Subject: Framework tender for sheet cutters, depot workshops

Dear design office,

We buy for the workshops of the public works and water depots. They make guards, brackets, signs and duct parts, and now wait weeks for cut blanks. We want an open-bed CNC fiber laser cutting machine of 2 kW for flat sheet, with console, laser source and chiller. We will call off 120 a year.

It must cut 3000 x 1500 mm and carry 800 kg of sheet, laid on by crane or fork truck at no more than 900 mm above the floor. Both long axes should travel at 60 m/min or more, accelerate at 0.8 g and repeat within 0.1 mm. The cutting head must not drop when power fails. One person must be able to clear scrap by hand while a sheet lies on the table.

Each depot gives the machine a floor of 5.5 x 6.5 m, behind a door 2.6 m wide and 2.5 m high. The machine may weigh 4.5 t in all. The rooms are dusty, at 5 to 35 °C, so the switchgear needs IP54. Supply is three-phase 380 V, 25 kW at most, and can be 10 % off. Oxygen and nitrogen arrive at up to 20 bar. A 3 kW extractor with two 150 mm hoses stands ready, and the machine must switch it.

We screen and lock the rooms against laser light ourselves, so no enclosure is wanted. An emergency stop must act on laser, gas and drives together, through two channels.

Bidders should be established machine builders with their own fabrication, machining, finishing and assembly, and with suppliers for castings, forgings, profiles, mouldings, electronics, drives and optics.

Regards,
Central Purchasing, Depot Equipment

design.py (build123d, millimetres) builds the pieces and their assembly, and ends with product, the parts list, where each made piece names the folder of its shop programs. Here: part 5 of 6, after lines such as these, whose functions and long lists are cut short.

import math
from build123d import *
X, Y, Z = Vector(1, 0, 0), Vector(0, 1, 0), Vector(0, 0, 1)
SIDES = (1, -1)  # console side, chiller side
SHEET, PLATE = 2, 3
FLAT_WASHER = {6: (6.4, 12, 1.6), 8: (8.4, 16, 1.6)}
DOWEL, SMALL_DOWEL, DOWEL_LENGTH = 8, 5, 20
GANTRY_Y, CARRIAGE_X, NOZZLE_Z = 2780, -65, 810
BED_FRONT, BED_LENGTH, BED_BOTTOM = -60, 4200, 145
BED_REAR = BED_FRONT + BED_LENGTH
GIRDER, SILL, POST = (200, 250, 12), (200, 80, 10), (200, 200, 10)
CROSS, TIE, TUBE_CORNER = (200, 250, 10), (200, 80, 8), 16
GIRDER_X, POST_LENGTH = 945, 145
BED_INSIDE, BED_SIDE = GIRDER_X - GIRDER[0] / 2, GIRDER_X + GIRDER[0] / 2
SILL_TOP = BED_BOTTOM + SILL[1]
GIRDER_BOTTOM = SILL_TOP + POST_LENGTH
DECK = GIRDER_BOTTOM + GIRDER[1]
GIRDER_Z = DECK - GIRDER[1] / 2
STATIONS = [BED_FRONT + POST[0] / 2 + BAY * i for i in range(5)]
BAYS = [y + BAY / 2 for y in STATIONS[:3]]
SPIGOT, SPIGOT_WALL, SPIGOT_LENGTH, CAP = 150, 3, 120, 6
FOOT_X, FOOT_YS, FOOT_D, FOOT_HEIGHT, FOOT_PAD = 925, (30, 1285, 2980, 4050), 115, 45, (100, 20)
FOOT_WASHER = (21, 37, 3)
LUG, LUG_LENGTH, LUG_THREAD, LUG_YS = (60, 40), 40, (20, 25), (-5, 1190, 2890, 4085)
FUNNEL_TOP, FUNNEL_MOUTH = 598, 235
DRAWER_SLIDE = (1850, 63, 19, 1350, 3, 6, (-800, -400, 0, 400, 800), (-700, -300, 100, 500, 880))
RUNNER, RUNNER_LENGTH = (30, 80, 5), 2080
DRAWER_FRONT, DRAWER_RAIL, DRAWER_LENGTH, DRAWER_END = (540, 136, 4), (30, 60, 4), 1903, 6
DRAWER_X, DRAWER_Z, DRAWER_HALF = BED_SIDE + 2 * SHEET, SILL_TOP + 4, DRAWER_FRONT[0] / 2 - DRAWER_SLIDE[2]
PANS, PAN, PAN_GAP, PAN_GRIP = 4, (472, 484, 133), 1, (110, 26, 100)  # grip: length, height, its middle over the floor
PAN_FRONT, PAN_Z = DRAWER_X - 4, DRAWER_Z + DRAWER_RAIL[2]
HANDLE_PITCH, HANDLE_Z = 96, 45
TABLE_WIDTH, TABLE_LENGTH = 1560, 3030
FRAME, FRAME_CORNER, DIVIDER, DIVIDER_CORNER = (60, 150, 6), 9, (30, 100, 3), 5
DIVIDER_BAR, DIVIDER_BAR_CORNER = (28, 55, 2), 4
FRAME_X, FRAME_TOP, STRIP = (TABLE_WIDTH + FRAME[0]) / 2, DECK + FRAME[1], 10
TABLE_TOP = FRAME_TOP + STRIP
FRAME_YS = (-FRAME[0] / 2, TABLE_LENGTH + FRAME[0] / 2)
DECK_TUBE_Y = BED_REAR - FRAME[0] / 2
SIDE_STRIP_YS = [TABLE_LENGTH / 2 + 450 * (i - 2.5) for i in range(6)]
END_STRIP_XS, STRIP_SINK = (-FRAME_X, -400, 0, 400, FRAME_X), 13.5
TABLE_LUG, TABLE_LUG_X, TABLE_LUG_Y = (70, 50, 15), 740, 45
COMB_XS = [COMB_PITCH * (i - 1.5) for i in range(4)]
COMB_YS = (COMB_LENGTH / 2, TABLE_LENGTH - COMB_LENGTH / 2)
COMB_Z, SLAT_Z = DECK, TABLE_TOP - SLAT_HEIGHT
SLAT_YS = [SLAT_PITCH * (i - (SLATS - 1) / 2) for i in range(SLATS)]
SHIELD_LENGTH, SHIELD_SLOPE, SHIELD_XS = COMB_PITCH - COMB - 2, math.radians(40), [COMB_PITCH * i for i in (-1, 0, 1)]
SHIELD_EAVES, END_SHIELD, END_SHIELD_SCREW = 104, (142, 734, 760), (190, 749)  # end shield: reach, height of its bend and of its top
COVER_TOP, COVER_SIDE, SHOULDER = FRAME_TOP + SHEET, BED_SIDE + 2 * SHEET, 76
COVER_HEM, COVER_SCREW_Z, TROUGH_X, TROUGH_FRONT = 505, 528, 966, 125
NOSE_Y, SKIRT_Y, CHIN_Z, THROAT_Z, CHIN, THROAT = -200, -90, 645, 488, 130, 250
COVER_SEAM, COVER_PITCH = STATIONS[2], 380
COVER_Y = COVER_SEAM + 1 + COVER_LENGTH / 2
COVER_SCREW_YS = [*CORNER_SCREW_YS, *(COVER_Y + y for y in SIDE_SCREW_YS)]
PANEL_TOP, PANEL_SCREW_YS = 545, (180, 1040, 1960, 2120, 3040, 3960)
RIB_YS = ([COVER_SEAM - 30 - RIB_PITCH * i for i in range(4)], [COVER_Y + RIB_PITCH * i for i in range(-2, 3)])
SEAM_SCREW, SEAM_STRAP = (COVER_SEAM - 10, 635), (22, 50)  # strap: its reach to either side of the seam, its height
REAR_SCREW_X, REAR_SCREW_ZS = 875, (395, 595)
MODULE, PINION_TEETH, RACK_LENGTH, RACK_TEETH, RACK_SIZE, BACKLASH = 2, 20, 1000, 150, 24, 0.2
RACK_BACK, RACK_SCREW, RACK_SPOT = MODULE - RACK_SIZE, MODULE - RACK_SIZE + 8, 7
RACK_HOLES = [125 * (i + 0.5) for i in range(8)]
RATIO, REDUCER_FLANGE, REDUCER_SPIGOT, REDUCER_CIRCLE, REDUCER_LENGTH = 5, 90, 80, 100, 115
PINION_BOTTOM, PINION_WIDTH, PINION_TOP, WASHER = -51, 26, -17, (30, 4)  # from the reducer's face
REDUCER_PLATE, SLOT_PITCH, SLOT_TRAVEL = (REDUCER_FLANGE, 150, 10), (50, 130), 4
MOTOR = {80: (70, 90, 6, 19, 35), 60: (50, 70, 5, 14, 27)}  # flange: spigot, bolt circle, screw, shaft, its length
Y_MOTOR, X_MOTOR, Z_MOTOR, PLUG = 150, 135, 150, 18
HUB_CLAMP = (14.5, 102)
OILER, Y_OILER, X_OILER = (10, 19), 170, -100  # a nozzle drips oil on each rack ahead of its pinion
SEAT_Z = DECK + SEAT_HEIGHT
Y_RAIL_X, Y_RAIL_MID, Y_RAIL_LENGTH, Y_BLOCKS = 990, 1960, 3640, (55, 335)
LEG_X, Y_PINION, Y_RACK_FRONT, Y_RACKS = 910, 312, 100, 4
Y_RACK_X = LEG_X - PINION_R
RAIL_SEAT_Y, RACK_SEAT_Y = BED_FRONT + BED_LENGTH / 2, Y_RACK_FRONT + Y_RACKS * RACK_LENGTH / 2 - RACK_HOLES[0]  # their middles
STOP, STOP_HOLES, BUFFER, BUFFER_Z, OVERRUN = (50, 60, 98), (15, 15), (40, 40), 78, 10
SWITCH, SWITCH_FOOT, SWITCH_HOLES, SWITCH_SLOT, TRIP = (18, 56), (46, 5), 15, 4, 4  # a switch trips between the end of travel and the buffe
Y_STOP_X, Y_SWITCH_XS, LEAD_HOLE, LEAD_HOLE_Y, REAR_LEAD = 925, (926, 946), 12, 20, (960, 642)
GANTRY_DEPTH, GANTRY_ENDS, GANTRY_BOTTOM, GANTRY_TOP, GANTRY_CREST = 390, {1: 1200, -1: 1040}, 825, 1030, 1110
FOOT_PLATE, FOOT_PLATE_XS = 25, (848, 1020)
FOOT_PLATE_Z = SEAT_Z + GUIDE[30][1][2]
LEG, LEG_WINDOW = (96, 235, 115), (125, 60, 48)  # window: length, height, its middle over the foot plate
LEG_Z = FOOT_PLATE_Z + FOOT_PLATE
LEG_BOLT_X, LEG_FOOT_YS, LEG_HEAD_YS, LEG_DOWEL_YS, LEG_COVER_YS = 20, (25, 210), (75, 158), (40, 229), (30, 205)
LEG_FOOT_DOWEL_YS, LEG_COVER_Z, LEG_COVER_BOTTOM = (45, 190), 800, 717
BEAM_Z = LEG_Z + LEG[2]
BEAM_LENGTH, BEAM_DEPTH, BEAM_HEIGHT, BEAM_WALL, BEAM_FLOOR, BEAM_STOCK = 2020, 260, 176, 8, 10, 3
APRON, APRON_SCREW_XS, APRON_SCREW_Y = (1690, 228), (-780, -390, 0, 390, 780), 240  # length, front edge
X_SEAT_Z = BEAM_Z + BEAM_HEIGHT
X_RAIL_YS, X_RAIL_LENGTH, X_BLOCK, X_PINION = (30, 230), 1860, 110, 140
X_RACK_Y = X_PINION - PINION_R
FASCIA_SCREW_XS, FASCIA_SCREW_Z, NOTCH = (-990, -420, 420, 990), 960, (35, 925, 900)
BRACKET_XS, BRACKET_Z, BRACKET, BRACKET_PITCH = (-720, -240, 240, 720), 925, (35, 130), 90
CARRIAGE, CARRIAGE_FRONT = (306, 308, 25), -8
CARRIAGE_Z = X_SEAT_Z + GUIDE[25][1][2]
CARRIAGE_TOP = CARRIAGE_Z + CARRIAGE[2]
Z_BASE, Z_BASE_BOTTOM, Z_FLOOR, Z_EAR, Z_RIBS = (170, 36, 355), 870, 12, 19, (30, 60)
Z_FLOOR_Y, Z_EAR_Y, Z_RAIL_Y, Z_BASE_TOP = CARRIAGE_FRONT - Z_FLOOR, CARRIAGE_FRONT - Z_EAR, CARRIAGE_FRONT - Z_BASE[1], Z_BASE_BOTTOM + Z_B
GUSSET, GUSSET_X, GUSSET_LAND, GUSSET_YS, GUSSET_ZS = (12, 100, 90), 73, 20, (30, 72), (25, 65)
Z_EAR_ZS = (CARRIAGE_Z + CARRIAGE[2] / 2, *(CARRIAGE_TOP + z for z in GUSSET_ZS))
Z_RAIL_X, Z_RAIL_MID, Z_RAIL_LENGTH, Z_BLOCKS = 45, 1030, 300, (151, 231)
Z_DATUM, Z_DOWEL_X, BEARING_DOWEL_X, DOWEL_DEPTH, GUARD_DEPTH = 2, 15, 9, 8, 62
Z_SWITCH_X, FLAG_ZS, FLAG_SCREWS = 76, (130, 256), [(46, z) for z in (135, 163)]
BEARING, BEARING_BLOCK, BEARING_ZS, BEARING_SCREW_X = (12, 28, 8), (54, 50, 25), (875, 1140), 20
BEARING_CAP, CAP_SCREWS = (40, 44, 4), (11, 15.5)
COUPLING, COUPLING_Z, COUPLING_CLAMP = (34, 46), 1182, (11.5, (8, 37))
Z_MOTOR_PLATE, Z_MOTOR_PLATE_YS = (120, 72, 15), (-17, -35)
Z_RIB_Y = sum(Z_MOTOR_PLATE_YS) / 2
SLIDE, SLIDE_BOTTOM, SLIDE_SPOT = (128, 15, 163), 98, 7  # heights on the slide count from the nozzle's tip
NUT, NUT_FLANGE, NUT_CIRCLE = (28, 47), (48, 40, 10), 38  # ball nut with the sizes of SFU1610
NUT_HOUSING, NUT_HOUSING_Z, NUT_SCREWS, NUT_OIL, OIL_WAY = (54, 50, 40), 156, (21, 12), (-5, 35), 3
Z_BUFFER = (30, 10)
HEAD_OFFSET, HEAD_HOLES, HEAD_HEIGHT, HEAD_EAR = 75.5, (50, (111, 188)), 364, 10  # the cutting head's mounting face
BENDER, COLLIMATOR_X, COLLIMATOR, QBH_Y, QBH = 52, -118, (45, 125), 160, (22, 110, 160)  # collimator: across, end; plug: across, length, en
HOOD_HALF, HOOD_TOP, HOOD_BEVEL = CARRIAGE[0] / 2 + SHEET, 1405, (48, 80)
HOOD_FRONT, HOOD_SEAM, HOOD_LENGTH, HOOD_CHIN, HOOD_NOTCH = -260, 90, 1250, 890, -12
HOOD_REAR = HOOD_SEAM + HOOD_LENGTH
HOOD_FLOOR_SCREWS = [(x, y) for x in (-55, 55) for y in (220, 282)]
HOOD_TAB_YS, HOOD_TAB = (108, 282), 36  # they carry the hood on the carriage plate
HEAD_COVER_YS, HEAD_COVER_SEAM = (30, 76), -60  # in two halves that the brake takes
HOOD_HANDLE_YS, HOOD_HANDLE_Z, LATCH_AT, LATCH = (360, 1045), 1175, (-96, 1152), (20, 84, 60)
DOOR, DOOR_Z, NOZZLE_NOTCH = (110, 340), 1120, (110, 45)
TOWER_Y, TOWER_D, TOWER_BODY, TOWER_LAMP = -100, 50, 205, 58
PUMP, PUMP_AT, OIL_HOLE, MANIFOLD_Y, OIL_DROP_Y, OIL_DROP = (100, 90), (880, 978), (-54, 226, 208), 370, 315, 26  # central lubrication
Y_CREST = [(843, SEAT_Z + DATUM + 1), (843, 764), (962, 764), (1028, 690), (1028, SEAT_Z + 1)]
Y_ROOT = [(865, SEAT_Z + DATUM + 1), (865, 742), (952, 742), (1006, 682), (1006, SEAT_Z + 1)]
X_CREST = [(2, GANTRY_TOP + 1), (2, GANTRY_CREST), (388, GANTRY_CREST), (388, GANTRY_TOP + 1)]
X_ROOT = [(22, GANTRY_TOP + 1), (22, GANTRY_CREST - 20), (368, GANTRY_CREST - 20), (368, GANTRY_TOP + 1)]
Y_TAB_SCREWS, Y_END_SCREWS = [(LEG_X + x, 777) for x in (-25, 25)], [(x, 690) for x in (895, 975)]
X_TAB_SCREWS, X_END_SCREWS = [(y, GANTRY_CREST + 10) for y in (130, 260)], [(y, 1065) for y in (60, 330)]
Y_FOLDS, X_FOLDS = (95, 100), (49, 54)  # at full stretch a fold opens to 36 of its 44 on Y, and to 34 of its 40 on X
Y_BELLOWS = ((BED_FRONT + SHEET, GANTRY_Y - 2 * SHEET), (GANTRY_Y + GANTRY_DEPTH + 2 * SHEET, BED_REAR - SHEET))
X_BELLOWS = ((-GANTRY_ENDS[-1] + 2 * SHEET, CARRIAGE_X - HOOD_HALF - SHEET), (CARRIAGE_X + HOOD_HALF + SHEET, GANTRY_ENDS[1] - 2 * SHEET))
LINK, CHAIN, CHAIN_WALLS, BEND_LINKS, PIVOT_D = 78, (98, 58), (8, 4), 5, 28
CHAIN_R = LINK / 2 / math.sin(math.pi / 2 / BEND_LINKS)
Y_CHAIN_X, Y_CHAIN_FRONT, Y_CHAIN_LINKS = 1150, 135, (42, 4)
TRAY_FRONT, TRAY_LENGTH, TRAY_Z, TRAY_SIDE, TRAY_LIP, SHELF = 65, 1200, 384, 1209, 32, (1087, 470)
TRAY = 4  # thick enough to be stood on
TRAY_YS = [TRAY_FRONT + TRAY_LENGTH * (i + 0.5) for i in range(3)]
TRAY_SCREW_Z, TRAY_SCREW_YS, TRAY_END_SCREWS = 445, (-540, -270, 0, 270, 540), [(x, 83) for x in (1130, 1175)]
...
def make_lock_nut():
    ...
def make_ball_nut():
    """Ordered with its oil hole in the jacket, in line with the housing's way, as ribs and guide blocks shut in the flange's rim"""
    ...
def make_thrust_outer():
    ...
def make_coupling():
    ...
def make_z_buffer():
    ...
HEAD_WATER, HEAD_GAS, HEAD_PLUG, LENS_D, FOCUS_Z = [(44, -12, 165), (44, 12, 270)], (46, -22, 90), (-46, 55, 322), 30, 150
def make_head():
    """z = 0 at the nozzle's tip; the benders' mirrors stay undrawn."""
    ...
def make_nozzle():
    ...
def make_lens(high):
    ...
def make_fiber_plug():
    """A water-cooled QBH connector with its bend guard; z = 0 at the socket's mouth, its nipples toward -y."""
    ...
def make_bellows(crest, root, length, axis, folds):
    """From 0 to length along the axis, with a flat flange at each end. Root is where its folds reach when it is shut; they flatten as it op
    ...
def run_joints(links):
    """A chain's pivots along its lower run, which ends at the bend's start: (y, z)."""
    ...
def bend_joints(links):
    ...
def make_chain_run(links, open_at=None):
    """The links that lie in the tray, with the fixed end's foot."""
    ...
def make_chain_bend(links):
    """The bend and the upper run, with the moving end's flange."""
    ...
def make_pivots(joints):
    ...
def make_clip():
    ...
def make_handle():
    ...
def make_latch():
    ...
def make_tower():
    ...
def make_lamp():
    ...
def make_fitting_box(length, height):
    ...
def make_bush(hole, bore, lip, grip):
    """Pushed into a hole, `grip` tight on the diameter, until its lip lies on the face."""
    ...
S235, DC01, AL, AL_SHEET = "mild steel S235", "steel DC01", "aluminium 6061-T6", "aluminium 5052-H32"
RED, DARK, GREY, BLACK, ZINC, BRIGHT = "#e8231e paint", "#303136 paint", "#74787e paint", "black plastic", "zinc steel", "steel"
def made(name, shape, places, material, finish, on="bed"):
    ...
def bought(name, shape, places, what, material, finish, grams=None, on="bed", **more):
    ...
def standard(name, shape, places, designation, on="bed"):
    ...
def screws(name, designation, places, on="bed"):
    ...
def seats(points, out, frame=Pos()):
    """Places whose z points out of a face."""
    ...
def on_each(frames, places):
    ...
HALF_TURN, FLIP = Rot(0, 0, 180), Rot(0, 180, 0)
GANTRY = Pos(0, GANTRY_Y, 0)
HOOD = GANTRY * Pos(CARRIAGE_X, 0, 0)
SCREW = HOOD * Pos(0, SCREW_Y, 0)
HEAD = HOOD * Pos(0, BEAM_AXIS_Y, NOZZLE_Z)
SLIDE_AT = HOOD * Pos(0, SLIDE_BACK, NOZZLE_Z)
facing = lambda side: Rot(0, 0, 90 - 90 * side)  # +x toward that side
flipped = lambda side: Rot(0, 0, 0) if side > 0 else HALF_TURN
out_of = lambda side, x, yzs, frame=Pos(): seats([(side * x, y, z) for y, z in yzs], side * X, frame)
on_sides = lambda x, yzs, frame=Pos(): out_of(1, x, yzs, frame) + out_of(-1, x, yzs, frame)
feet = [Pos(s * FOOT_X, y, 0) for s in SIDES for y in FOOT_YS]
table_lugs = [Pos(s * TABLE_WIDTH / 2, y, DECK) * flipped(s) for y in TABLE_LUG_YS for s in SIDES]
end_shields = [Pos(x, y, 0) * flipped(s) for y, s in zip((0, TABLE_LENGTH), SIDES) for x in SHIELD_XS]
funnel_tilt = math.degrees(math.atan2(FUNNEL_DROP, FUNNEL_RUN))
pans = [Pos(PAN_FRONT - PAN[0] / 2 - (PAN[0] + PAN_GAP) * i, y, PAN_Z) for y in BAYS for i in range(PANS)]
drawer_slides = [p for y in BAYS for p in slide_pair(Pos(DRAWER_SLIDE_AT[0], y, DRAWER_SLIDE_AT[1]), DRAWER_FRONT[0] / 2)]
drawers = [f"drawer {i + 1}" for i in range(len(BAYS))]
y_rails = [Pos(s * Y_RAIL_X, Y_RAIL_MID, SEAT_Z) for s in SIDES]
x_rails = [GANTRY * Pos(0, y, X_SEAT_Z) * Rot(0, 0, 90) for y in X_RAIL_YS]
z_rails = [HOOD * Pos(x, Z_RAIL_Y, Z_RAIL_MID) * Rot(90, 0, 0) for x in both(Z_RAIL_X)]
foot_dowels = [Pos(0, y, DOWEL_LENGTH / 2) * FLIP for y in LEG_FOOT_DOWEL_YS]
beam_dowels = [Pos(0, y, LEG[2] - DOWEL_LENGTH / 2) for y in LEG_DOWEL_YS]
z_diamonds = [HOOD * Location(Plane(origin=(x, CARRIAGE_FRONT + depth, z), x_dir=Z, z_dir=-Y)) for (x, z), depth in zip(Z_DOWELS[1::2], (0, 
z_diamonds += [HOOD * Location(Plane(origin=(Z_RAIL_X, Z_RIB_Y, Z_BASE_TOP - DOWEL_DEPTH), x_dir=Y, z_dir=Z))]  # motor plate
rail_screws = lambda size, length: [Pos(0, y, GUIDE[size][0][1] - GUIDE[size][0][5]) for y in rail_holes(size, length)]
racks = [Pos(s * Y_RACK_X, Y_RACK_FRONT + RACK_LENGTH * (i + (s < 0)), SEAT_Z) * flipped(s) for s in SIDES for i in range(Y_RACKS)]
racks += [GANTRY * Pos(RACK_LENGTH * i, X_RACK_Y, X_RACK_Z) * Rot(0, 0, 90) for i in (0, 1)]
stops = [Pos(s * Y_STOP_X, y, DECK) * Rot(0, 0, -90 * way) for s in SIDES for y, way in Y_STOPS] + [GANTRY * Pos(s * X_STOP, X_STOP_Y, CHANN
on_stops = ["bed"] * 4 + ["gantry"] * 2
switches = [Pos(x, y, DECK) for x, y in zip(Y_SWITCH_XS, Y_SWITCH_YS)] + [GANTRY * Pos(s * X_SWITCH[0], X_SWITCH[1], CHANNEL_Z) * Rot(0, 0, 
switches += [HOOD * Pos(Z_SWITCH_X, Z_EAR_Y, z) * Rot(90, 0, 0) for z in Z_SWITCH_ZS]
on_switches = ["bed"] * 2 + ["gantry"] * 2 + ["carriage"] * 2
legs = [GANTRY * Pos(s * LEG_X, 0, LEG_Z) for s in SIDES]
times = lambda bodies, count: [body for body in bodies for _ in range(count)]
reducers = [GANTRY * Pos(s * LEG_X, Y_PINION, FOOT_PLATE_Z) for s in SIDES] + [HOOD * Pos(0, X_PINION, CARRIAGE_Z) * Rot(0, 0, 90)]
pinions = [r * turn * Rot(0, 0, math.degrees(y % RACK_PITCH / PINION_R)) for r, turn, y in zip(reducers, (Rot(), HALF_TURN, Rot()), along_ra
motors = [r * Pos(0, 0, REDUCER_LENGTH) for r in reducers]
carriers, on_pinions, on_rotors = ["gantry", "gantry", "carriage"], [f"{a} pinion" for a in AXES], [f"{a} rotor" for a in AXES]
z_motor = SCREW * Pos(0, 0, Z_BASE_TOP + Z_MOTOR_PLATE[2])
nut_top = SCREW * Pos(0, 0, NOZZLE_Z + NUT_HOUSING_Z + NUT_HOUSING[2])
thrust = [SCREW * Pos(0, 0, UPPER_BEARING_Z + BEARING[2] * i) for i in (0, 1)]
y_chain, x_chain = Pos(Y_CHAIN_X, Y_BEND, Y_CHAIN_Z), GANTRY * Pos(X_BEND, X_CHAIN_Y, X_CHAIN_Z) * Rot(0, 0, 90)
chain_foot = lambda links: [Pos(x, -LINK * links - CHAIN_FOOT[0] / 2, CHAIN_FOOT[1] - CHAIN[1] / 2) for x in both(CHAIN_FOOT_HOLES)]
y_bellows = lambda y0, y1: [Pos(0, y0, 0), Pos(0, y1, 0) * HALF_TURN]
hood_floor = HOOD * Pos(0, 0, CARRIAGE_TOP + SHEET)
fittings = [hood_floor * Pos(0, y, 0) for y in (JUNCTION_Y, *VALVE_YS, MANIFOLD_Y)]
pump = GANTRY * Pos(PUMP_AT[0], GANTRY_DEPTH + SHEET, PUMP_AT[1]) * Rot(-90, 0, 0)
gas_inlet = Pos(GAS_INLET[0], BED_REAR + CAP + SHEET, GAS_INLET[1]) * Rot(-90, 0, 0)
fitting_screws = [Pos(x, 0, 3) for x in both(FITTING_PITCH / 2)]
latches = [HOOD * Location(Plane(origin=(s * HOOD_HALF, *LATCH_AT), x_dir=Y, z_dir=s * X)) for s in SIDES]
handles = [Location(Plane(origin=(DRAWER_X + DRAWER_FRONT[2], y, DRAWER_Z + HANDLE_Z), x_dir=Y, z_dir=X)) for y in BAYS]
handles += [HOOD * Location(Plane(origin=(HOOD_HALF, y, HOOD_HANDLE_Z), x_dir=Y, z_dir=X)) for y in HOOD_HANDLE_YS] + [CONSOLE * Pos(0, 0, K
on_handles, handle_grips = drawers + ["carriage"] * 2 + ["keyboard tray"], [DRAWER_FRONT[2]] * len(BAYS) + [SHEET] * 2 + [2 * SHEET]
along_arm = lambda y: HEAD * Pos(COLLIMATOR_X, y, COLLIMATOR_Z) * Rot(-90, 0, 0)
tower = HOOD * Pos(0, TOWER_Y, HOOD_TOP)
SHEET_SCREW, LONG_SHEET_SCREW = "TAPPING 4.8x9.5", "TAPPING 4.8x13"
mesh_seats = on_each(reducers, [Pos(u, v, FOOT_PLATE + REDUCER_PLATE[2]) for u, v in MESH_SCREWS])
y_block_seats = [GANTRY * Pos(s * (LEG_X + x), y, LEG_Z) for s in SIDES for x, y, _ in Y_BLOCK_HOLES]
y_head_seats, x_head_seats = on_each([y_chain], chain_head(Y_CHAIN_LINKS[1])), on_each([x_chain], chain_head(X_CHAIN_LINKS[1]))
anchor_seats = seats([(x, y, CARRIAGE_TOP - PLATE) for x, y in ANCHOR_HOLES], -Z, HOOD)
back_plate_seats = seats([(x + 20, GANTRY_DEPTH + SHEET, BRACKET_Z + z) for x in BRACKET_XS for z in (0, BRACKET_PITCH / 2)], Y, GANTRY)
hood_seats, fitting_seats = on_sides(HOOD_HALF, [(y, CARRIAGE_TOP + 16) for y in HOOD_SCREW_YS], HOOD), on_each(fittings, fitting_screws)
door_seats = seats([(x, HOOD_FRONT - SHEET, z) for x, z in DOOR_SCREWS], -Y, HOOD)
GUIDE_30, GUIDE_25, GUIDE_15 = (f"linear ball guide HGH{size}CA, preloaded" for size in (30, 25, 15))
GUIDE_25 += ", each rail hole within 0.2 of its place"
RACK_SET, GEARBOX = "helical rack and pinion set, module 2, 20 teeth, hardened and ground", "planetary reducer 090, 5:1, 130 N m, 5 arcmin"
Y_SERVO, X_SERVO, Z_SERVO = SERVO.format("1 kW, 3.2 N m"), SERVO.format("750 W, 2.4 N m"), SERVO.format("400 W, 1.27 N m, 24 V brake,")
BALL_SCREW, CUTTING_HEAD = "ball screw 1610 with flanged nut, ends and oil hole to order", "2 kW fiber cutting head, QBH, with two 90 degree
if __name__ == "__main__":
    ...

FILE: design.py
    Y_CHAIN, X_CHAIN = (f"cable chain 50 x 82, pitch 78, R125, {sum(links) + BEND_LINKS} links, with a strain-relief comb at each end" for links in (Y_CHAIN_LINKS, X_CHAIN_LINKS))
    WATER_CHILLER, TOWER = "water chiller 380 V 3.6 kW, two circuits, two fans", "signal tower 24 V 3 W, three lamps"
    SWITCH_ROW = "switchgear on DIN rail 35: breakers 63, 20, 16, 25, 10 and 6 A, contactors 25 A and 12 A, two-channel safety relay, supply 24 V 10 A"
    HEAVY_SLIDE, LIGHT_SLIDE = "ball slide 63 x 19 x 1850, travel 1350, 160 kg a pair, with end stops", "ball slide 35 x 13 x 280, travel 200, 35 kg a pair, with end stops and release latch"
    MONITOR, LASER_PANEL, FABRIC = "panel monitor 15 inch, 24 V 20 W", "laser control panel 24 V 5 W", "black fabric"

    assembly = Compound(children=[
        *bought("Folding bellows Y front", make_bellows(Y_CREST, Y_ROOT, Y_BELLOWS[0][1] - Y_BELLOWS[0][0], "Y", Y_FOLDS[0]), y_bellows(*Y_BELLOWS[0]), "way bellows, front", "fabric", FABRIC, 2200),  # Folding bellows Y front
        *bought("Folding bellows Y rear", make_bellows(Y_CREST, Y_ROOT, Y_BELLOWS[1][1] - Y_BELLOWS[1][0], "Y", Y_FOLDS[1]), y_bellows(*Y_BELLOWS[1]), "way bellows, rear", "fabric", FABRIC, 2200),  # Folding bellows Y rear
        *bought("Folding bellows X left", make_bellows(X_CREST, X_ROOT, X_BELLOWS[0][1] - X_BELLOWS[0][0], "X", X_FOLDS[0]), [GANTRY * Pos(X_BELLOWS[0][0], 0, 0)], "beam bellows with PVC guide frames, left", "fabric", FABRIC, 1300, "gantry"),  # Folding bellows X left
        *bought("Folding bellows X right", make_bellows(X_CREST, X_ROOT, X_BELLOWS[1][1] - X_BELLOWS[1][0], "X", X_FOLDS[1]), [GANTRY * Pos(X_BELLOWS[1][0], 0, 0)], "beam bellows with PVC guide frames, right", "fabric", FABRIC, 1400, "gantry"),  # Folding bellows X right
        *bought("Cable chain bend Y", make_chain_bend(Y_CHAIN_LINKS[1]), [y_chain], Y_CHAIN, "PA6", BLACK, 1350, "gantry"),  # Cable chain bend Y
        *bought("Cable chain bend Y pivots", make_pivots(bend_joints(Y_CHAIN_LINKS[1])), [y_chain], Y_CHAIN, "PA6", "#e6c21a plastic", on="gantry"),  # Cable chain bend Y pivots
        *bought("Cable chain bend X", make_chain_bend(X_CHAIN_LINKS[1]), [x_chain], X_CHAIN, "PA6", BLACK, 1500, "carriage"),  # Cable chain bend X
        *bought("Cable chain bend X pivots", make_pivots(bend_joints(X_CHAIN_LINKS[1])), [x_chain], X_CHAIN, "PA6", "#e6c21a plastic", on="carriage"),  # Cable chain bend X pivots
        *bought("Cable chain run Y", make_chain_run(Y_CHAIN_LINKS[0], FIBER_SLOT_Y - Y_BEND), [y_chain], Y_CHAIN, "PA6", BLACK, 6150),  # Cable chain run Y
        *bought("Cable chain run Y pivots", make_pivots(run_joints(Y_CHAIN_LINKS[0])), [y_chain], Y_CHAIN, "PA6", "#e6c21a plastic"),  # Cable chain run Y pivots
        *bought("Cable chain run X", make_chain_run(X_CHAIN_LINKS[0]), [x_chain], X_CHAIN, "PA6", BLACK, 1800, "gantry"),  # Cable chain run X
        *bought("Cable chain run X pivots", make_pivots(run_joints(X_CHAIN_LINKS[0])), [x_chain], X_CHAIN, "PA6", "#e6c21a plastic", on="gantry"),  # Cable chain run X pivots
        *screws("Y chain foot screw", "ISO7380 M5x8", on_each([y_chain], chain_foot(Y_CHAIN_LINKS[0]))),  # Y chain foot screw
        *screws("Chain foot screw", SHEET_SCREW, on_each([x_chain], chain_foot(X_CHAIN_LINKS[0])), "gantry"),  # Chain foot screw
        *screws("Y chain head screw", "ISO4762 M5x10", y_head_seats, "gantry"),  # Y chain head screw
        *screws("X chain head screw", "ISO4762 M5x10", x_head_seats, "carriage"),  # X chain head screw
        *made("Y leg frame", make_y_leg_frame(), [Pos(0, y, 0) * flipped(s) for y in (Y_BELLOWS[0][1] + 1, Y_BELLOWS[1][0] - 1) for s in SIDES], DC01, DARK, "gantry"),  # Y leg frame
        *made("Y end frame", make_y_end_frame(), [Pos(0, y, 0) * flipped(s) for y in (Y_BELLOWS[0][0] - 1, Y_BELLOWS[1][1] + 1) for s in SIDES], DC01, DARK),  # Y end frame
        *made("X hood frame", make_x_hood_frame(), [HOOD * Pos(x, 0, 0) for x in both(HOOD_HALF + 1)], DC01, DARK, "carriage"),  # X hood frame
        *made("X end frame", make_x_end_frame(), [GANTRY * Pos(x, 0, 0) for x in (X_BELLOWS[0][0] - 1, X_BELLOWS[1][1] + 1)], DC01, DARK, "gantry"),  # X end frame
        *screws("Leg frame front screw", "ISO7380 M5x16", seats([(s * x, -2 * SHEET, z) for s in SIDES for x, z in Y_TAB_SCREWS], -Y, GANTRY), "gantry"),  # Leg frame front screw
        *screws("Leg frame rear screw", SHEET_SCREW, seats([(s * x, Y_BELLOWS[1][0], z) for s in SIDES for x, z in Y_TAB_SCREWS], Y), "gantry"),  # Leg frame rear screw
        *screws("Y end frame screw", "TAPPING 4.8x16", [p for y, out in ((BED_FRONT - CAP, -Y), (BED_REAR + CAP, Y)) for p in seats([(s * x, y, z) for s in SIDES for x, z in Y_END_SCREWS], out)]),  # Y end frame screw
        *screws("Hood frame screw", SHEET_SCREW, on_sides(HOOD_HALF + SHEET, X_TAB_SCREWS, HOOD), "carriage"),  # Hood frame screw
        *screws("X end frame screw", SHEET_SCREW, [p for s in SIDES for p in out_of(s, GANTRY_ENDS[s], X_END_SCREWS, GANTRY)], "gantry"),  # X end frame screw
        # Bed
        *made("Sill", make_sill(), [Pos(s * GIRDER_X, 0, BED_BOTTOM + SILL[1] / 2) * (Rot() if s > 0 else FLIP) for s in SIDES], S235, DARK),  # Sill
        *made("Tie", make_tie(), [Pos(0, y, BED_BOTTOM + TIE[1] / 2) for y in STATIONS], S235, DARK),  # Tie
        *made("Post", make_post(), [Pos(s * GIRDER_X, y, SILL_TOP) for s in SIDES for y in STATIONS], S235, DARK),  # Post
        *made("Right girder", make_right_girder(), [Pos(GIRDER_X, 0, GIRDER_Z)], S235, DARK),  # Right girder
        *made("Left girder", make_left_girder(), [Pos(-GIRDER_X, 0, GIRDER_Z)], S235, DARK),  # Left girder
        *made("Cross member", make_cross_member(), [Pos(0, y, GIRDER_Z) * flipped(1 if i < 3 else -1) for i, y in enumerate(STATIONS)], S235, DARK),  # Cross member
        *made("Rail seat", make_rail_seat(), [Pos(s * Y_RAIL_X, RAIL_SEAT_Y, DECK) * flipped(s) for s in SIDES], S235, DARK),  # Rail seat
        *made("Rack seat", make_rack_seat(), [Pos(s * (Y_RACK_X + RACK_SCREW), RACK_SEAT_Y, DECK) * flipped(s) for s in SIDES], S235, DARK),  # Rack seat
        *made("Foot pad", make_foot_pad(), [f * Pos(0, 0, BED_BOTTOM - FOOT_PAD[1]) for f in feet], S235, DARK),  # Foot pad
        *made("Lifting lug", make_lug(), [Pos(s * BED_SIDE, y, BED_BOTTOM + SILL[1] / 2) * facing(s) for s in SIDES for y in LUG_YS], S235, DARK),  # Lifting lug
        *made("Front cap", make_front_cap(), [Pos(0, BED_FRONT - CAP / 2, 0) * flipped(s) for s in SIDES], S235, DARK),  # Front cap
        *made("Rear cap", make_rear_cap(), [Pos(0, BED_REAR + CAP / 2, 0) * flipped(s) for s in SIDES], S235, DARK),  # Rear cap
        *made("Fume spigot", make_spigot(), [Pos(s * GIRDER_X, BED_REAR + CAP, GIRDER_Z) for s in SIDES], S235, DARK),  # Fume spigot
        *made("Funnel plate", make_funnel_plate(), [Pos(0, y, GIRDER_BOTTOM) * flipped(s) * Pos(0, FUNNEL_MOUTH - 0.5, 0) * Rot(funnel_tilt, 0, 0) for y in BAYS for s in SIDES], S235, DARK),  # Funnel plate
        *made("Drawer runner", make_runner(), [Pos(0, y, SILL_TOP) * flipped(s) * Pos(0, DRAWER_FRONT[0] / 2, 0) for y in BAYS for s in SIDES], S235, DARK),  # Drawer runner
        *made("Deck tube", make_deck_tube(), [Pos(0, DECK_TUBE_Y, DECK + FRAME[1] / 2)], S235, DARK),  # Deck tube
        *bought("Levelling foot", make_foot(), feet, "machine levelling foot M20, 115 pad", S235, "#d9a514 paint", 1900),  # Levelling foot
        *standard("Foot washer", make_ring(*FOOT_WASHER), [f * Pos(0, 0, BED_BOTTOM - FOOT_PAD[1]) * FLIP for f in feet], "ISO7089 M20"),  # Foot washer
        *standard("Foot nut", make_nut(20, 30, 18), [f * Pos(0, 0, BED_BOTTOM - FOOT_PAD[1] - FOOT_WASHER[2]) * FLIP for f in feet], "ISO4032 M20"),  # Foot nut
        # Scrap drawers
        *bought("Drawer slide", make_slide_outer(DRAWER_SLIDE, True), drawer_slides, HEAVY_SLIDE, DC01, ZINC, 4500),  # Drawer slide
        *bought("Drawer slide inner", make_slide_inner(DRAWER_SLIDE), drawer_slides, HEAVY_SLIDE, DC01, ZINC, 4500, times(drawers, 2)),  # Drawer slide inner
        *screws("Runner screw", "ISO7380 M6x10", on_each(drawer_slides, seats(grid(DRAWER_SLIDE[6], [-RUNNER[2]]), -Y))),  # Runner screw
        *screws("Drawer screw", "ISO7380 M6x12", on_each(drawer_slides, seats(grid(DRAWER_SLIDE[7], [DRAWER_SLIDE[2] + DRAWER_RAIL[2]]), Y)), times(drawers, 2 * len(DRAWER_SLIDE[7]))),  # Drawer screw
        *made("Drawer rail", make_drawer_rail(), [Pos(DRAWER_X - DRAWER_LENGTH / 2, y, DRAWER_Z) * flipped(s) * Pos(0, -DRAWER_HALF, 0) for y in BAYS for s in SIDES], S235, RED, times(drawers, 2)),  # Drawer rail
        *made("Drawer end", make_drawer_end(), [Pos(DRAWER_X - DRAWER_LENGTH, y, PAN_Z) for y in BAYS], S235, RED, drawers),  # Drawer end
        *made("Drawer front", make_drawer_front(), [Pos(DRAWER_X, y, DRAWER_Z) for y in BAYS], S235, RED, drawers),  # Drawer front
        *made("Scrap pan", make_scrap_pan(), pans, DC01, "blackened steel", times(drawers, PANS)),  # Scrap pan
        *bought("Handle", make_handle(), handles, "bow handle 96", AL, "aluminium", on=on_handles),  # Handle
        *screws("Handle screw", "ISO7380 M4x10", [h * Pos(x, 0, -grip) * FLIP for h, grip in zip(handles, handle_grips) for x in both(HANDLE_PITCH / 2)], times(on_handles, 2)),  # Handle screw

        *made("Table side", make_table_side(), [Pos(s * FRAME_X, 0, DECK + FRAME[1] / 2) for s in SIDES], S235, DARK),  # Table side
        *made("Table end", make_table_end(), [Pos(0, y, DECK + FRAME[1] / 2) * flipped(s) for y, s in zip(FRAME_YS, SIDES)], S235, DARK),  # Table end
        *made("Divider", make_divider(), [Pos(0, TABLE_LENGTH / 2, DECK + DIVIDER[1] / 2)], S235, DARK),  # Divider
        *made("Divider bar", make_divider_bar(), [Pos(0, TABLE_LENGTH / 2, DECK + DIVIDER[1] + DIVIDER_BAR[1] / 2)], S235, BRIGHT),  # Divider bar
        *made("Table lug", make_table_lug(), table_lugs, S235, DARK),  # Table lug
        *made("Comb", make_comb(), [Pos(x, y, COMB_Z) for y in COMB_YS for x in COMB_XS], S235, DARK),  # Comb
        *made("Slat", make_slat(), [Pos(0, y + v, SLAT_Z) * flipped(1 - 2 * (i % 2)) for y in COMB_YS for i, v in enumerate(SLAT_YS)], S235, "blackened steel"),  # Slat
        *made("Beam shield", make_shield(), [Pos(x, y, DECK) for y in STATIONS[1:3] for x in SHIELD_XS], S235, "blackened steel"),  # Beam shield
        *made("End shield", make_end_shield(), end_shields, S235, "blackened steel"),  # End shield
        *made("Side strip", make_side_strip(), [Pos(s * FRAME_X, 0, FRAME_TOP) for s in SIDES], S235, GREY),  # Side strip
        *made("End strip", make_end_strip(), [Pos(0, y, COVER_TOP) for y in FRAME_YS], S235, GREY),  # End strip
        *screws("Table screw", "ISO4762 M10x25", [p * Pos(TABLE_LUG_X - TABLE_WIDTH / 2, 0, TABLE_LUG[2]) for p in table_lugs]),  # Table screw
        *screws("Shield screw", "ISO7380 M6x12", on_each(end_shields, seats(grid(both(END_SHIELD_SCREW[0]), [PLATE], END_SHIELD_SCREW[1]), Y))),  # Shield screw
        *screws("Strip screw", "ISO10642 M6x16", seats(grid(both(FRAME_X), SIDE_STRIP_YS, TABLE_TOP) + grid(END_STRIP_XS, FRAME_YS, TABLE_TOP), Z)),  # Strip screw
        # Bed covers
        *made("Front cover", make_front_cover(), [Pos()], DC01, RED),  # Front cover
        *made("Right corner cover", make_right_corner_cover(), [Pos()], DC01, RED),  # Right corner cover
        *made("Left corner cover", make_left_corner_cover(), [Pos()], DC01, RED),  # Left corner cover
        *made("Side cover", make_side_cover(), [Pos(0, COVER_Y, 0) * flipped(s) for s in SIDES], DC01, RED),  # Side cover
        *made("Cover rib", make_cover_rib(), [Pos(0, y, 0) * flipped(s) for ys in RIB_YS for s in SIDES for y in ys], S235, RED),  # Cover rib
        *made("Seam strap", make_seam_strap(), [Pos(s * (COVER_SIDE - 1.5 * SHEET), COVER_SEAM, SEAM_SCREW[1]) for s in SIDES], DC01, RED),  # Seam strap
        *made("Skirt rail", make_skirt_rail(), [Pos(0, SKIRT_Y + SHEET, BED_BOTTOM)], S235, RED),  # Skirt rail
        *made("Right front panel", make_right_front_panel(), [Pos(BED_SIDE + SHEET / 2, 0, 0)], DC01, DARK),  # Right front panel
        *made("Right rear panel", make_right_rear_panel(), [Pos(BED_SIDE + SHEET / 2, 0, 0)], DC01, DARK),  # Right rear panel
        *made("Left front panel", make_left_front_panel(), [Pos(-BED_SIDE - SHEET / 2, 0, 0)], DC01, DARK),  # Left front panel
        *made("Left rear panel", make_left_rear_panel(), [Pos(-BED_SIDE - SHEET / 2, 0, 0)], DC01, DARK),  # Left rear panel
        *made("End panel", make_end_panel(), [Pos(0, BED_REAR + CAP, 0)], DC01, RED),  # End panel
        *made("Rear deck", make_rear_deck(), [Pos(0, 0, FRAME_TOP)], DC01, RED),  # Rear deck
        *made("Chain tray", make_chain_tray(), [Pos(0, y, 0) for y in TRAY_YS], S235, RED),  # Chain tray
        *made("Tray end", make_tray_end(), [Pos()], DC01, DARK),  # Tray end
        *made("Conduit", make_conduit(), [Pos(CONDUIT_X, TRAY_YS[1], CONDUIT_Z)], S235, DARK),  # Conduit
        *bought("Conduit clip", make_clip(), [Pos(CONDUIT_X, y, SHELF[1]) for y in TRAY_YS], "conduit clip 28", "PA6", BLACK),  # Conduit clip
        *bought("Conduit bush", make_bush(CONDUIT[0] - 2 * CONDUIT[1], 21, CONDUIT[0] + 2, 0.6), [p for s in SIDES for p in seats([(CONDUIT_X, TRAY_YS[1] + s * CONDUIT_LENGTH / 2, CONDUIT_Z)], s * Y)], "conduit end bush 28", "rubber EPDM", "black rubber"),  # Conduit bush
        *bought("Gas inlet", make_fitting_box(60, 45), [gas_inlet], "gas inlet block with two filters, 25 bar", "brass C360", "brass", 600),  # Gas inlet
        *screws("Cover screw", "ISO7380 M6x16", on_sides(COVER_SIDE, [(y, COVER_SCREW_Z) for y in COVER_SCREW_YS])),  # Cover screw
        *screws("Seam screw", SHEET_SCREW, on_sides(COVER_SIDE, [SEAM_SCREW])),  # Seam screw
        *screws("Panel screw", "ISO7380 M6x12", on_sides(BED_SIDE + SHEET, [(y, BED_BOTTOM + SILL[1] / 2) for y in PANEL_SCREW_YS])),  # Panel screw
        *screws("End panel screw", "ISO7380 M6x10", seats([(x, BED_REAR + CAP + SHEET, z) for x in both(REAR_SCREW_X) for z in REAR_SCREW_ZS], Y)),  # End panel screw
        *screws("Deck screw", "ISO7380 M6x10", seats(grid(END_STRIP_XS[1:-1], [DECK_TUBE_Y], COVER_TOP), Z)),  # Deck screw
        *screws("Tray screw", "ISO7380 M6x16", out_of(1, BED_SIDE + SHEET + TRAY, [(y, TRAY_SCREW_Z) for y in ALL_TRAY_SCREW_YS])),  # Tray screw
        *screws("Tray end screw", "ISO7380 M5x8", seats([(x, y, TRAY_Z - SHEET) for x, y in TRAY_END_SCREWS], -Z)),  # Tray end screw
        *screws("Tray lip screw", SHEET_SCREW, out_of(1, TRAY_SIDE, TRAY_LIP_SCREWS)),  # Tray lip screw
        *bought("Lead grommet", make_bush(LEAD_HOLE, 6, 16, 0.5), seats([(Y_STOP_X, LEAD_HOLE_Y, DECK)], Z) + seats([(REAR_LEAD[0], BED_REAR + CAP, REAR_LEAD[1])], Y) + seats([(BED_SIDE + SHEET, LEAD_HOLE_Y, CONDUIT_Z)], X),
                "push-in grommet 12", "rubber EPDM", "black rubber"),  # Lead grommet
        *screws("Clip screw", "ISO7380 M5x8", seats(grid([CONDUIT_X], TRAY_YS, SHELF[1] + 3), Z)),  # Clip screw
        *screws("Gas inlet screw", SHEET_SCREW, on_each([gas_inlet], fitting_screws)),  # Gas inlet screw
        # Guides, racks, stops. All machine screws in the drives and on the moving links are set with threadlocker
        *bought("Y rail", make_rail(30, Y_RAIL_LENGTH), y_rails, GUIDE_30, "bearing steel 100Cr6", BRIGHT, 16300),  # Y rail
        *bought("Y block", make_block(30), [GANTRY * Pos(s * Y_RAIL_X, y, SEAT_Z) for s in SIDES for y in Y_BLOCKS], GUIDE_30, "bearing steel 100Cr6", BRIGHT, 880, "gantry"),  # Y block
        *bought("X rail", make_rail(25, X_RAIL_LENGTH), x_rails, GUIDE_25, "bearing steel 100Cr6", BRIGHT, 6000, "gantry"),  # X rail
        *bought("X block", make_block(25), [HOOD * Pos(x, y, X_SEAT_Z) * Rot(0, 0, 90) for y in X_RAIL_YS for x in both(X_BLOCK)], GUIDE_25, "bearing steel 100Cr6", BRIGHT, 510, "carriage"),  # X block
        *bought("Z rail", make_rail(15, Z_RAIL_LENGTH), z_rails, GUIDE_15, "bearing steel 100Cr6", BRIGHT, 435, "carriage"),  # Z rail
        *bought("Z block", make_block(15), [HOOD * Pos(x, Z_RAIL_Y, NOZZLE_Z + z) * Rot(90, 0, 0) for x in both(Z_RAIL_X) for z in Z_BLOCKS], GUIDE_15, "bearing steel 100Cr6", BRIGHT, 180, "slide"),  # Z block
        *screws("Y rail screw", "ISO4762 M8x25", on_each(y_rails, rail_screws(30, Y_RAIL_LENGTH))),  # Y rail screw
        *screws("X rail screw", "ISO4762 M6x25", on_each(x_rails, rail_screws(25, X_RAIL_LENGTH)), "gantry"),  # X rail screw
        *screws("Z rail screw", "ISO4762 M4x20", on_each(z_rails, rail_screws(15, Z_RAIL_LENGTH)), "carriage"),  # Z rail screw
        *bought("Rack", make_rack(), racks, RACK_SET, "steel C45", BRIGHT, 4100, ["bed"] * 2 * Y_RACKS + ["gantry"] * 2),  # Rack
        *screws("Rack screw", "ISO4762 M6x30", on_each(racks, [Pos(RACK_SCREW, y, RACK_SIZE - RACK_SPOT) for y in RACK_HOLES]), times(["bed"] * 2 * Y_RACKS + ["gantry"] * 2, len(RACK_HOLES))),  # Rack screw
        *made("Stop block", make_stop_block(), stops, AL, "aluminium", on_stops),  # Stop block
        *bought("Buffer", make_buffer(), on_each(stops, seats([(0, 0, BUFFER_Z)], -X)), "polyurethane buffer 40 x 40, M8", "TPU", "#d8b25a plastic", on=on_stops),  # Buffer
        *screws("Stop screw", "ISO4762 M10x110", on_each(stops, [Pos(STOP_HOLES[0], y, STOP[2]) for y in both(STOP_HOLES[1])]), times(on_stops, 2)),  # Stop screw
        *bought("Limit switch", make_switch(), switches, "inductive limit switch 24 V, NC, flush, 8 mm on steel and aluminium alike", "PBT-GF30", "#e2b21c plastic", 60, on_switches),  # Limit switch
        *screws("Switch screw", "ISO4762 M4x16", on_each(switches, [Pos(0, y, SWITCH_FOOT[1]) for y in both(SWITCH_HOLES)]), times(on_switches, 2)),  # Switch screw
        # Rack drives
        *bought("Reducer", make_reducer(), reducers, GEARBOX, "steel C45", "#3b6ea5 paint", 2600, carriers),  # Reducer
        *bought("Reducer output", make_reducer_output(), pinions, GEARBOX, "alloy steel 42CrMo4", BRIGHT, 800, on_pinions),  # Reducer output
        *bought("Reducer input", make_reducer_input(), reducers, GEARBOX, "alloy steel 42CrMo4", BRIGHT, 300, on_rotors),  # Reducer input
        *bought("Pinion", make_pinion(), pinions, RACK_SET, "case-hardening steel 16MnCr5", BRIGHT, on=on_pinions),  # Pinion
        *bought("Pinion key", make_key(), pinions, "parallel key DIN 6885 A 6x6x25", "steel C45", BRIGHT, on=on_pinions),  # Pinion key
        *made("Pinion washer", make_pinion_washer(), [p * Pos(0, 0, PINION_BOTTOM) * FLIP for p in pinions], "free-cutting steel 11SMnPb30", "blackened steel", on_pinions),  # Pinion washer
        *screws("Pinion screw", "ISO4762 M8x20", [p * Pos(0, 0, PINION_BOTTOM - WASHER[1]) * FLIP for p in pinions], on_pinions),  # Pinion screw
        *made("Reducer plate", make_reducer_plate(), reducers, AL, "aluminium", carriers),  # Reducer plate
        *screws("Reducer screw", "ISO10642 M6x20", on_each(reducers, seats(grid(square(REDUCER_CIRCLE), square(REDUCER_CIRCLE), -REDUCER_PLATE[2]), -Z)), times(carriers, 4)),  # Reducer screw
        *standard("Mesh washer", make_ring(*FLAT_WASHER[6]), mesh_seats, "ISO7089 M6", times(carriers, 4)),  # Mesh washer
        *screws("Mesh screw", "ISO4762 M6x25", [p * Pos(0, 0, FLAT_WASHER[6][2]) for p in mesh_seats], times(carriers, 4)),  # Mesh screw
        *bought("Y motor", make_motor(80, Y_MOTOR), motors[:2], Y_SERVO, AL, "#222226 paint", 2700, "gantry"),  # Y motor
        *bought("Y motor rotor", make_rotor(80, Y_MOTOR), motors[:2], Y_SERVO, "steel C45", BRIGHT, 900, on_rotors[:2]),  # Y motor rotor
        *bought("X motor", make_motor(80, X_MOTOR), motors[2:], X_SERVO, AL, "#222226 paint", 2200, "carriage"),  # X motor
        *bought("X motor rotor", make_rotor(80, X_MOTOR), motors[2:], X_SERVO, "steel C45", BRIGHT, 700, on_rotors[2:]),  # X motor rotor
        *screws("Motor screw", "ISO4762 M6x20", on_each(motors, seats(grid(square(MOTOR[80][1]), square(MOTOR[80][1]), 8), Z)), times(carriers, 4)),  # Motor screw
        *screws("Hub screw", "ISO4762 M5x16", on_each(reducers, seats([(6, *HUB_CLAMP)], X)), on_rotors),  # Hub screw
        *bought("Rack oiler", make_oiler(), [GANTRY * Pos(s * Y_RACK_X, Y_OILER, FOOT_PLATE_Z) * FLIP for s in SIDES] + [HOOD * Pos(X_OILER, X_RACK_Y, CARRIAGE_Z) * FLIP], "oil drip nozzle M6 with side inlet", "brass C360", "brass", on=carriers),  # Rack oiler
        # Gantry
        *made("Foot plate", make_foot_plate(), [legs[0] * Pos(0, 0, -FOOT_PLATE), legs[1] * FLIP], AL, "aluminium", "gantry"),  # Foot plate
        *made("Leg", make_leg(), legs, AL, "aluminium", "gantry"),  # Leg
        *standard("Foot dowel", make_dowel(), on_each(legs, foot_dowels[:1]), "ISO2338 8x20", "gantry"),  # Foot dowel
        *standard("Beam dowel", make_dowel(), on_each(legs, beam_dowels[:1]), "ISO2338 8x20", "gantry"),  # Beam dowel
        *bought("Leg diamond dowel", make_diamond_dowel(DOWEL, DOWEL_LENGTH / 2), on_each(legs, foot_dowels[1:] + beam_dowels[1:]), "diamond dowel pin, hardened and ground, shank 8 p6 x 10, head 7.97 x 10", "bearing steel 100Cr6", BRIGHT, on="gantry"),  # Leg diamond dowel
        *screws("Leg screw", "ISO4762 M10x45", on_each(legs, seats(grid(both(LEG_BOLT_X), LEG_FOOT_YS, -FOOT_PLATE), -Z)), "gantry"),  # Leg screw
        *standard("Y block washer", make_ring(*FLAT_WASHER[8]), y_block_seats, "ISO7089 M8", "gantry"),  # Y block washer
        *screws("Y block screw", "ISO4762 M8x35", [p * Pos(0, 0, FLAT_WASHER[8][2]) for p in y_block_seats], "gantry"),  # Y block screw
        *made("Beam", make_beam(), [GANTRY * Pos(0, 0, BEAM_Z)], "aluminium 6063-T6", DARK, "gantry"),  # Beam
        *screws("Beam screw", "ISO4762 M10x30", on_each(legs, seats(grid(both(LEG_BOLT_X), LEG_HEAD_YS, LEG[2] + BEAM_FLOOR), Z)), "gantry"),  # Beam screw
        *made("Apron", make_apron(), [GANTRY * Pos(0, 0, BEAM_Z)], AL_SHEET, DARK, "gantry"),  # Apron
        *screws("Apron screw", "ISO7380 M5x10", seats(grid(APRON_SCREW_XS, [APRON_SCREW_Y], BEAM_Z - SHEET), -Z, GANTRY), "gantry"),  # Apron screw
        *made("Beam bracket", make_beam_bracket(), [GANTRY * Pos(x, BEAM_DEPTH, BRACKET_Z) for x in BRACKET_XS], DC01, ZINC, "gantry"),  # Beam bracket
        *screws("Bracket screw", "ISO4762 M5x12", seats([(x - 20, BEAM_DEPTH + PLATE, BRACKET_Z + z) for x in BRACKET_XS for z in both(BRACKET_PITCH / 2)], Y, GANTRY), "gantry"),  # Bracket screw
        *made("Right leg cover", make_right_leg_cover(), [GANTRY * Pos(s * LEG_X, 0, 0) for s in SIDES], DC01, RED, "gantry"),  # Right leg cover
        *made("Left leg cover", make_left_leg_cover(), [GANTRY * Pos(s * LEG_X, 0, 0) for s in SIDES], DC01, RED, "gantry"),  # Left leg cover
        *made("Right housing", make_right_housing(), [GANTRY], DC01, RED, "gantry"),  # Right housing
        *made("Left housing", make_left_housing(), [GANTRY], DC01, RED, "gantry"),  # Left housing
        *made("Fascia", make_fascia(), [GANTRY], DC01, RED, "gantry"),  # Fascia
        *made("Back plate", make_back_plate(), [GANTRY * Pos(0, GANTRY_DEPTH, 0)], DC01, RED, "gantry"),  # Back plate
        *made("Chain hanger", make_chain_hanger(), [GANTRY * Pos(Y_CHAIN_X, HANGER_Y, Y_CHAIN_Z + 2 * CHAIN_R)], DC01, RED, "gantry"),  # Chain hanger
        *made("Cross tray", make_cross_tray(), [GANTRY * Pos(x, GANTRY_DEPTH + SHEET, X_TRAY_Z) for x in X_TRAY_XS], DC01, RED, "gantry"),  # Cross tray
        *screws("Housing screw", "ISO7380 M5x16", on_sides(LEG_X + LEG[0] / 2 + 2 * SHEET, [(y, LEG_COVER_Z) for y in LEG_COVER_YS], GANTRY), "gantry"),  # Housing screw
        *screws("Leg cover screw", "ISO7380 M5x12", [p for s, leg in zip(SIDES, legs) for p in out_of(-s, LEG[0] / 2 + SHEET, [(y, LEG_COVER_Z - LEG_Z) for y in LEG_COVER_YS], leg)], "gantry"),  # Leg cover screw
        *screws("Fascia screw", "ISO7380 M5x10", seats([(x, -SHEET, FASCIA_SCREW_Z) for x in FASCIA_SCREW_XS], -Y, GANTRY), "gantry"),  # Fascia screw
        *screws("Back plate screw", "ISO7380 M5x8", back_plate_seats, "gantry"),  # Back plate screw
        *screws("Housing flange screw", SHEET_SCREW, seats(housing_screws(-SHEET), -Y, GANTRY) + seats(housing_screws(GANTRY_DEPTH + SHEET), Y, GANTRY), "gantry"),  # Housing flange screw
        *screws("Hanger screw", SHEET_SCREW, seats(grid(HANGER_SCREW_XS, [HANGER_Y + 25], GANTRY_BOTTOM - PLATE), -Z, GANTRY), "gantry"),  # Hanger screw
        *screws("Cross tray screw", SHEET_SCREW, seats([(x + u, GANTRY_DEPTH + 2 * SHEET, X_TRAY_SCREW_Z) for x in X_TRAY_XS for u in X_TRAY_SCREW_XS], Y, GANTRY), "gantry"),  # Cross tray screw
        *bought("Oil pump", make_fitting_box(*PUMP), [pump], "lubrication pump 24 V 12 W with timer, tank and seven metering outlets", "PA6", "#d8c890 plastic", 700, "gantry"),  # Oil pump
        *screws("Oil pump screw", SHEET_SCREW, on_each([pump], fitting_screws), "gantry"),  # Oil pump screw
        # Carriage and Z unit
        *made("Carriage plate", make_carriage_plate(), [HOOD * Pos(0, 0, CARRIAGE_Z)], AL, "aluminium", "carriage"),  # Carriage plate
        *screws("X block screw", "ISO4762 M6x25", [HOOD * Pos(x, y, CARRIAGE_TOP - 6.5) for x, y, _ in X_BLOCK_HOLES], "carriage"),  # X block screw
        *made("Gusset", make_gusset(), [HOOD * Pos(x, CARRIAGE_FRONT, CARRIAGE_TOP) for x in both(GUSSET_X)], AL, "aluminium", "carriage"),  # Gusset
        *screws("Gusset screw", "ISO4762 M6x30", seats(grid(both(GUSSET_X), GUSSET_YS, CARRIAGE_Z + 7), -Z, HOOD), "carriage"),  # Gusset screw
        *made("Z base", make_z_base(), [HOOD * Pos(0, CARRIAGE_FRONT, Z_BASE_BOTTOM)], AL, "aluminium", "carriage"),  # Z base
        *screws("Z base screw", "ISO4762 M6x30", seats([(x, Z_EAR_Y, z) for x in both(GUSSET_X) for z in Z_EAR_ZS], -Y, HOOD), "carriage"),  # Z base screw
        *standard("Carriage dowel", make_dowel(SMALL_DOWEL), seats([(x, CARRIAGE_FRONT + DOWEL_DEPTH, z) for x, z in Z_DOWELS[4:5]], -Y, HOOD), "ISO2338 5x20", "carriage"),  # Carriage dowel
        *standard("Bearing dowel", make_dowel(SMALL_DOWEL), seats([(x, Z_FLOOR_Y - DOWEL_DEPTH, z) for x, z in Z_DOWELS[:4:2]], Y, HOOD), "ISO2338 5x20", "carriage"),  # Bearing dowel
        *standard("Motor plate dowel", make_dowel(SMALL_DOWEL), seats([(-Z_RAIL_X, Z_RIB_Y, Z_BASE_TOP - DOWEL_DEPTH)], Z, HOOD), "ISO2338 5x20", "carriage"),  # Motor plate dowel
        *bought("Z diamond dowel", make_diamond_dowel(SMALL_DOWEL, DOWEL_DEPTH), z_diamonds, "diamond dowel pin, hardened and ground, shank 5 p6 x 8, head 4.98 x 12", "bearing steel 100Cr6", BRIGHT, on="carriage"),  # Z diamond dowel
        *made("Spatter guard", make_spatter_guard(), [HOOD * Pos(0, 0, Z_BASE_BOTTOM)], DC01, ZINC, "carriage"),  # Spatter guard
        *screws("Guard screw", "ISO7380 M5x12", seats(grid(both(Z_RAIL_X), [Z_RIB_Y], Z_BASE_BOTTOM - SHEET), -Z, HOOD), "carriage"),  # Guard screw
        *made("Bearing block", make_bearing_block(), [SCREW * Pos(0, 0, z) for z in BEARING_ZS], AL, "aluminium", "carriage"),  # Bearing block
        *screws("Bearing block screw", "ISO4762 M5x50", seats([(x, Z_FLOOR_Y - BEARING_BLOCK[1] + 10, z + BEARING_BLOCK[2] / 2) for z in BEARING_ZS for x in both(BEARING_SCREW_X)], -Y, HOOD), "carriage"),  # Bearing block screw
        *standard("Foot bearing outer", make_ring(17.7, *BEARING[1:]), [SCREW * Pos(0, 0, LOWER_BEARING_Z)], "BEARING 6001", "carriage"),  # Foot bearing outer
        *standard("Foot bearing inner", make_ring(BEARING[0], 17.1, BEARING[2]), [SCREW * Pos(0, 0, LOWER_BEARING_Z)], "BEARING 6001", "Z screw"),  # Foot bearing inner
        *bought("Thrust bearing outer", make_thrust_outer(), thrust, "angular contact ball bearing 7001, sealed, paired", "bearing steel 100Cr6", BRIGHT, on="carriage"),  # Thrust bearing outer
        *bought("Thrust bearing inner", make_ring(BEARING[0], 18, BEARING[2]), thrust, "angular contact ball bearing 7001, sealed, paired", "bearing steel 100Cr6", BRIGHT, on="Z screw"),  # Thrust bearing inner
        *made("Bearing cap", make_bearing_cap(), [SCREW * Pos(0, 0, THRUST_TOP)], S235, ZINC, "carriage"),  # Bearing cap
        *screws("Bearing cap screw", "ISO4762 M4x12", seats(grid(both(CAP_SCREWS[0]), both(CAP_SCREWS[1]), THRUST_TOP + BEARING_CAP[2]), Z, SCREW), "carriage"),  # Bearing cap screw
        *made("Z buffer", make_z_buffer(), [SCREW * Pos(0, 0, z) for z in (BEARING_ZS[0] + BEARING_BLOCK[2], BEARING_ZS[1] - Z_BUFFER[1])], "rubber NBR", "black rubber", "carriage"),  # Z buffer
        *bought("Ball screw", make_ball_screw(), [SCREW * Pos(0, 0, UPPER_BEARING_Z)], BALL_SCREW, "bearing steel 100Cr6", BRIGHT, on="Z screw"),  # Ball screw
        *bought("Ball nut", make_ball_nut(), [nut_top], BALL_SCREW, "bearing steel 100Cr6", BRIGHT, on="slide"),  # Ball nut
        *bought("Lock nut", make_lock_nut(), [SCREW * Pos(0, 0, THRUST_TOP)], "self-locking bearing nut GUK M12x1", "steel C45", ZINC, on="Z screw"),  # Lock nut
        *bought("Coupling", make_coupling(), [SCREW * Pos(0, 0, COUPLING_Z)], "clamping disc coupling 10 x 14, 6 N m", AL, "aluminium", on="Z screw"),  # Coupling
        *screws("Coupling screw", "ISO4762 M4x12", seats([(COUPLING_CLAMP[0], -4, COUPLING_Z + z) for z in COUPLING_CLAMP[1]], -Y, SCREW), "Z screw"),  # Coupling screw
        *made("Z motor plate", make_z_motor_plate(), [SCREW * Pos(0, 0, Z_BASE_TOP)], AL, "aluminium", "carriage"),  # Z motor plate

        *screws("Motor plate screw", "ISO4762 M6x30", seats(grid(both(Z_RAIL_X), Z_MOTOR_PLATE_YS, Z_BASE_TOP + Z_MOTOR_PLATE[2]), Z, HOOD), "carriage"),  # Motor plate screw
        *bought("Z motor", make_motor(60, Z_MOTOR), [z_motor], Z_SERVO, AL, "#222226 paint", 1400, "carriage"),  # Z motor
        *bought("Z motor rotor", make_rotor(60, Z_MOTOR), [z_motor], Z_SERVO, "steel C45", BRIGHT, 400, "Z screw"),  # Z motor rotor
        *screws("Z motor screw", "ISO4762 M5x20", seats(grid(square(MOTOR[60][1]), square(MOTOR[60][1]), 8), Z, z_motor), "carriage"),  # Z motor screw
        *made("Nut housing", make_nut_housing(), [nut_top * Pos(0, 0, -NUT_HOUSING[2])], AL, "aluminium", "slide"),  # Nut housing
        *screws("Ball nut screw", "ISO4762 M5x20", seats(grid(square(NUT_CIRCLE), square(NUT_CIRCLE), NUT_FLANGE[2]), Z, nut_top), "slide"),  # Ball nut screw
        *made("Z slide", make_z_slide(), [SLIDE_AT], AL, "aluminium", "slide"),  # Z slide
        *screws("Z block screw", "ISO4762 M4x12", seats([(x, y + SLIDE_SPOT, z) for x, y, z in SLIDE_BLOCK_HOLES], -Y, SLIDE_AT), "slide"),  # Z block screw
        *screws("Nut housing screw", "ISO4762 M5x20", seats([(x, y + 5.5, z) for x, y, z in SLIDE_NUT_HOLES], -Y, SLIDE_AT), "slide"),  # Nut housing screw
        *made("Switch flag", make_switch_flag(), [SLIDE_AT * Pos(0, -SLIDE[1], 0)], DC01, ZINC, "slide"),  # Switch flag
        *screws("Flag screw", "ISO7380 M4x10", seats([(x, -SLIDE[1] - PLATE, z) for x, z in FLAG_SCREWS], -Y, SLIDE_AT), "slide"),  # Flag screw
        *bought("Cutting head", make_head(), [HEAD], CUTTING_HEAD, AL, "#26262c paint", 4200, "slide"),  # Cutting head
        *bought("Nozzle", make_nozzle(), [HEAD], CUTTING_HEAD, "copper", "copper", on="slide"),  # Nozzle
        *bought("Ceramic ring", make_ring(11, 28, 6), [HEAD * Pos(0, 0, 14)], CUTTING_HEAD, "ceramic", "white plastic", 12, "slide"),  # Ceramic ring
        *bought("Window", make_lens(5), [HEAD * Pos(0, 0, 86), along_arm(100)], CUTTING_HEAD, "glass", "clear", 8, "slide"),  # Window
        *bought("Lens", make_lens(9), [along_arm(30), HEAD * Pos(0, 0, FOCUS_Z)], CUTTING_HEAD, "glass", "clear", 14, ["slide", "focus"]),  # Lens
        *bought("Lens carrier", make_ring(LENS_D, 39.92, 30), [HEAD * Pos(0, 0, FOCUS_Z - 10)], CUTTING_HEAD, "brass C360", "brass", on="focus"),  # Lens carrier
        *bought("Fiber plug", make_fiber_plug(), [along_arm(QBH_Y)], CUTTING_HEAD, "stainless steel 304", BRIGHT, on="slide"),  # Fiber plug
        *screws("Head screw", "ISO4762 M6x20", seats([(x, y - HEAD_EAR, z) for x, y, z in SLIDE_HEAD_HOLES], -Y, SLIDE_AT), "slide"),  # Head screw
        # Hood
        *made("Hood floor", make_hood_floor(), [HOOD * Pos(0, 0, CARRIAGE_TOP)], AL_SHEET, RED, "carriage"),  # Hood floor
        *made("Chain anchor", make_chain_anchor(), [HOOD], DC01, RED, "carriage"),  # Chain anchor
        *screws("Anchor screw", "ISO7380 M5x8", anchor_seats, "carriage"),  # Anchor screw
        *made("Hood", make_hood(), [HOOD], AL_SHEET, RED, "carriage"),  # Hood
        *made("Hood end", make_hood_end(), [HOOD * Pos(0, HOOD_REAR, 0)], AL_SHEET, RED, "carriage"),  # Hood end
        *made("Right head cover", make_right_head_cover(), [HOOD], AL_SHEET, RED, "carriage"),  # Right head cover
        *made("Left head cover", make_left_head_cover(), [HOOD], AL_SHEET, RED, "carriage"),  # Left head cover
        *made("Head front", make_head_front(), [HOOD * Pos(0, HOOD_FRONT, 0)], AL_SHEET, RED, "carriage"),  # Head front
        *made("Lens door", make_lens_door(), [HOOD * Pos(0, HOOD_FRONT, DOOR_Z)], AL_SHEET, RED, "carriage"),  # Lens door
        *screws("Hood floor screw", "ISO7380 M6x12", [hood_floor * Pos(x, y, 0) for x, y in HOOD_FLOOR_SCREWS], "carriage"),  # Hood floor screw
        *screws("Hood screw", "ISO7380 M5x8", hood_seats, "carriage"),  # Hood screw
        *screws("Hood tab screw", "ISO7380 M5x12", on_sides(HOOD_HALF, [(y, CARRIAGE_Z + CARRIAGE[2] / 2) for y in HOOD_TAB_YS], HOOD), "carriage"),  # Hood tab screw
        *screws("Head cover screw", "ISO7380 M5x12", on_sides(HOOD_HALF, [(y, CARRIAGE_Z + CARRIAGE[2] / 2) for y in HEAD_COVER_YS], HOOD), "carriage"),  # Head cover screw
        *screws("Lens door screw", "ISO7380 M5x8", door_seats, "carriage"),  # Lens door screw
        *bought("Cover grip", make_latch(), latches, "finger grip 84", "PA6", BLACK, on="carriage"),  # Cover grip
        *screws("Grip screw", LONG_SHEET_SCREW, on_each(latches, [Pos(0, y, 4) for y in both(LATCH[2] / 2)]), "carriage"),  # Grip screw
        *bought("Signal tower", make_tower(), [tower], TOWER, "ABS", "#e6e2d6 plastic", 250, "carriage"),  # Signal tower
        *bought("Green lamp", make_lamp(), [tower * Pos(0, 0, TOWER_BODY)], TOWER, "PC", "#14b082 plastic", 50, "carriage"),  # Green lamp
        *bought("Amber lamp", make_lamp(), [tower * Pos(0, 0, TOWER_BODY + TOWER_LAMP)], TOWER, "PC", "#f28a14 plastic", 50, "carriage"),  # Amber lamp
        *bought("Red lamp", make_lamp(), [tower * Pos(0, 0, TOWER_BODY + 2 * TOWER_LAMP)], TOWER, "PC", "#f0262c plastic", 50, "carriage"),  # Red lamp
        *standard("Tower nut", make_nut(12, 18, 6), [tower * Pos(0, 0, -SHEET) * FLIP], "ISO4035 M12", "carriage"),  # Tower nut
        *bought("Junction box", make_fitting_box(80, 80), fittings[:1], "junction box 24 V with the height sensor's amplifier", "ABS", "grey plastic", 300, "carriage"),  # Junction box
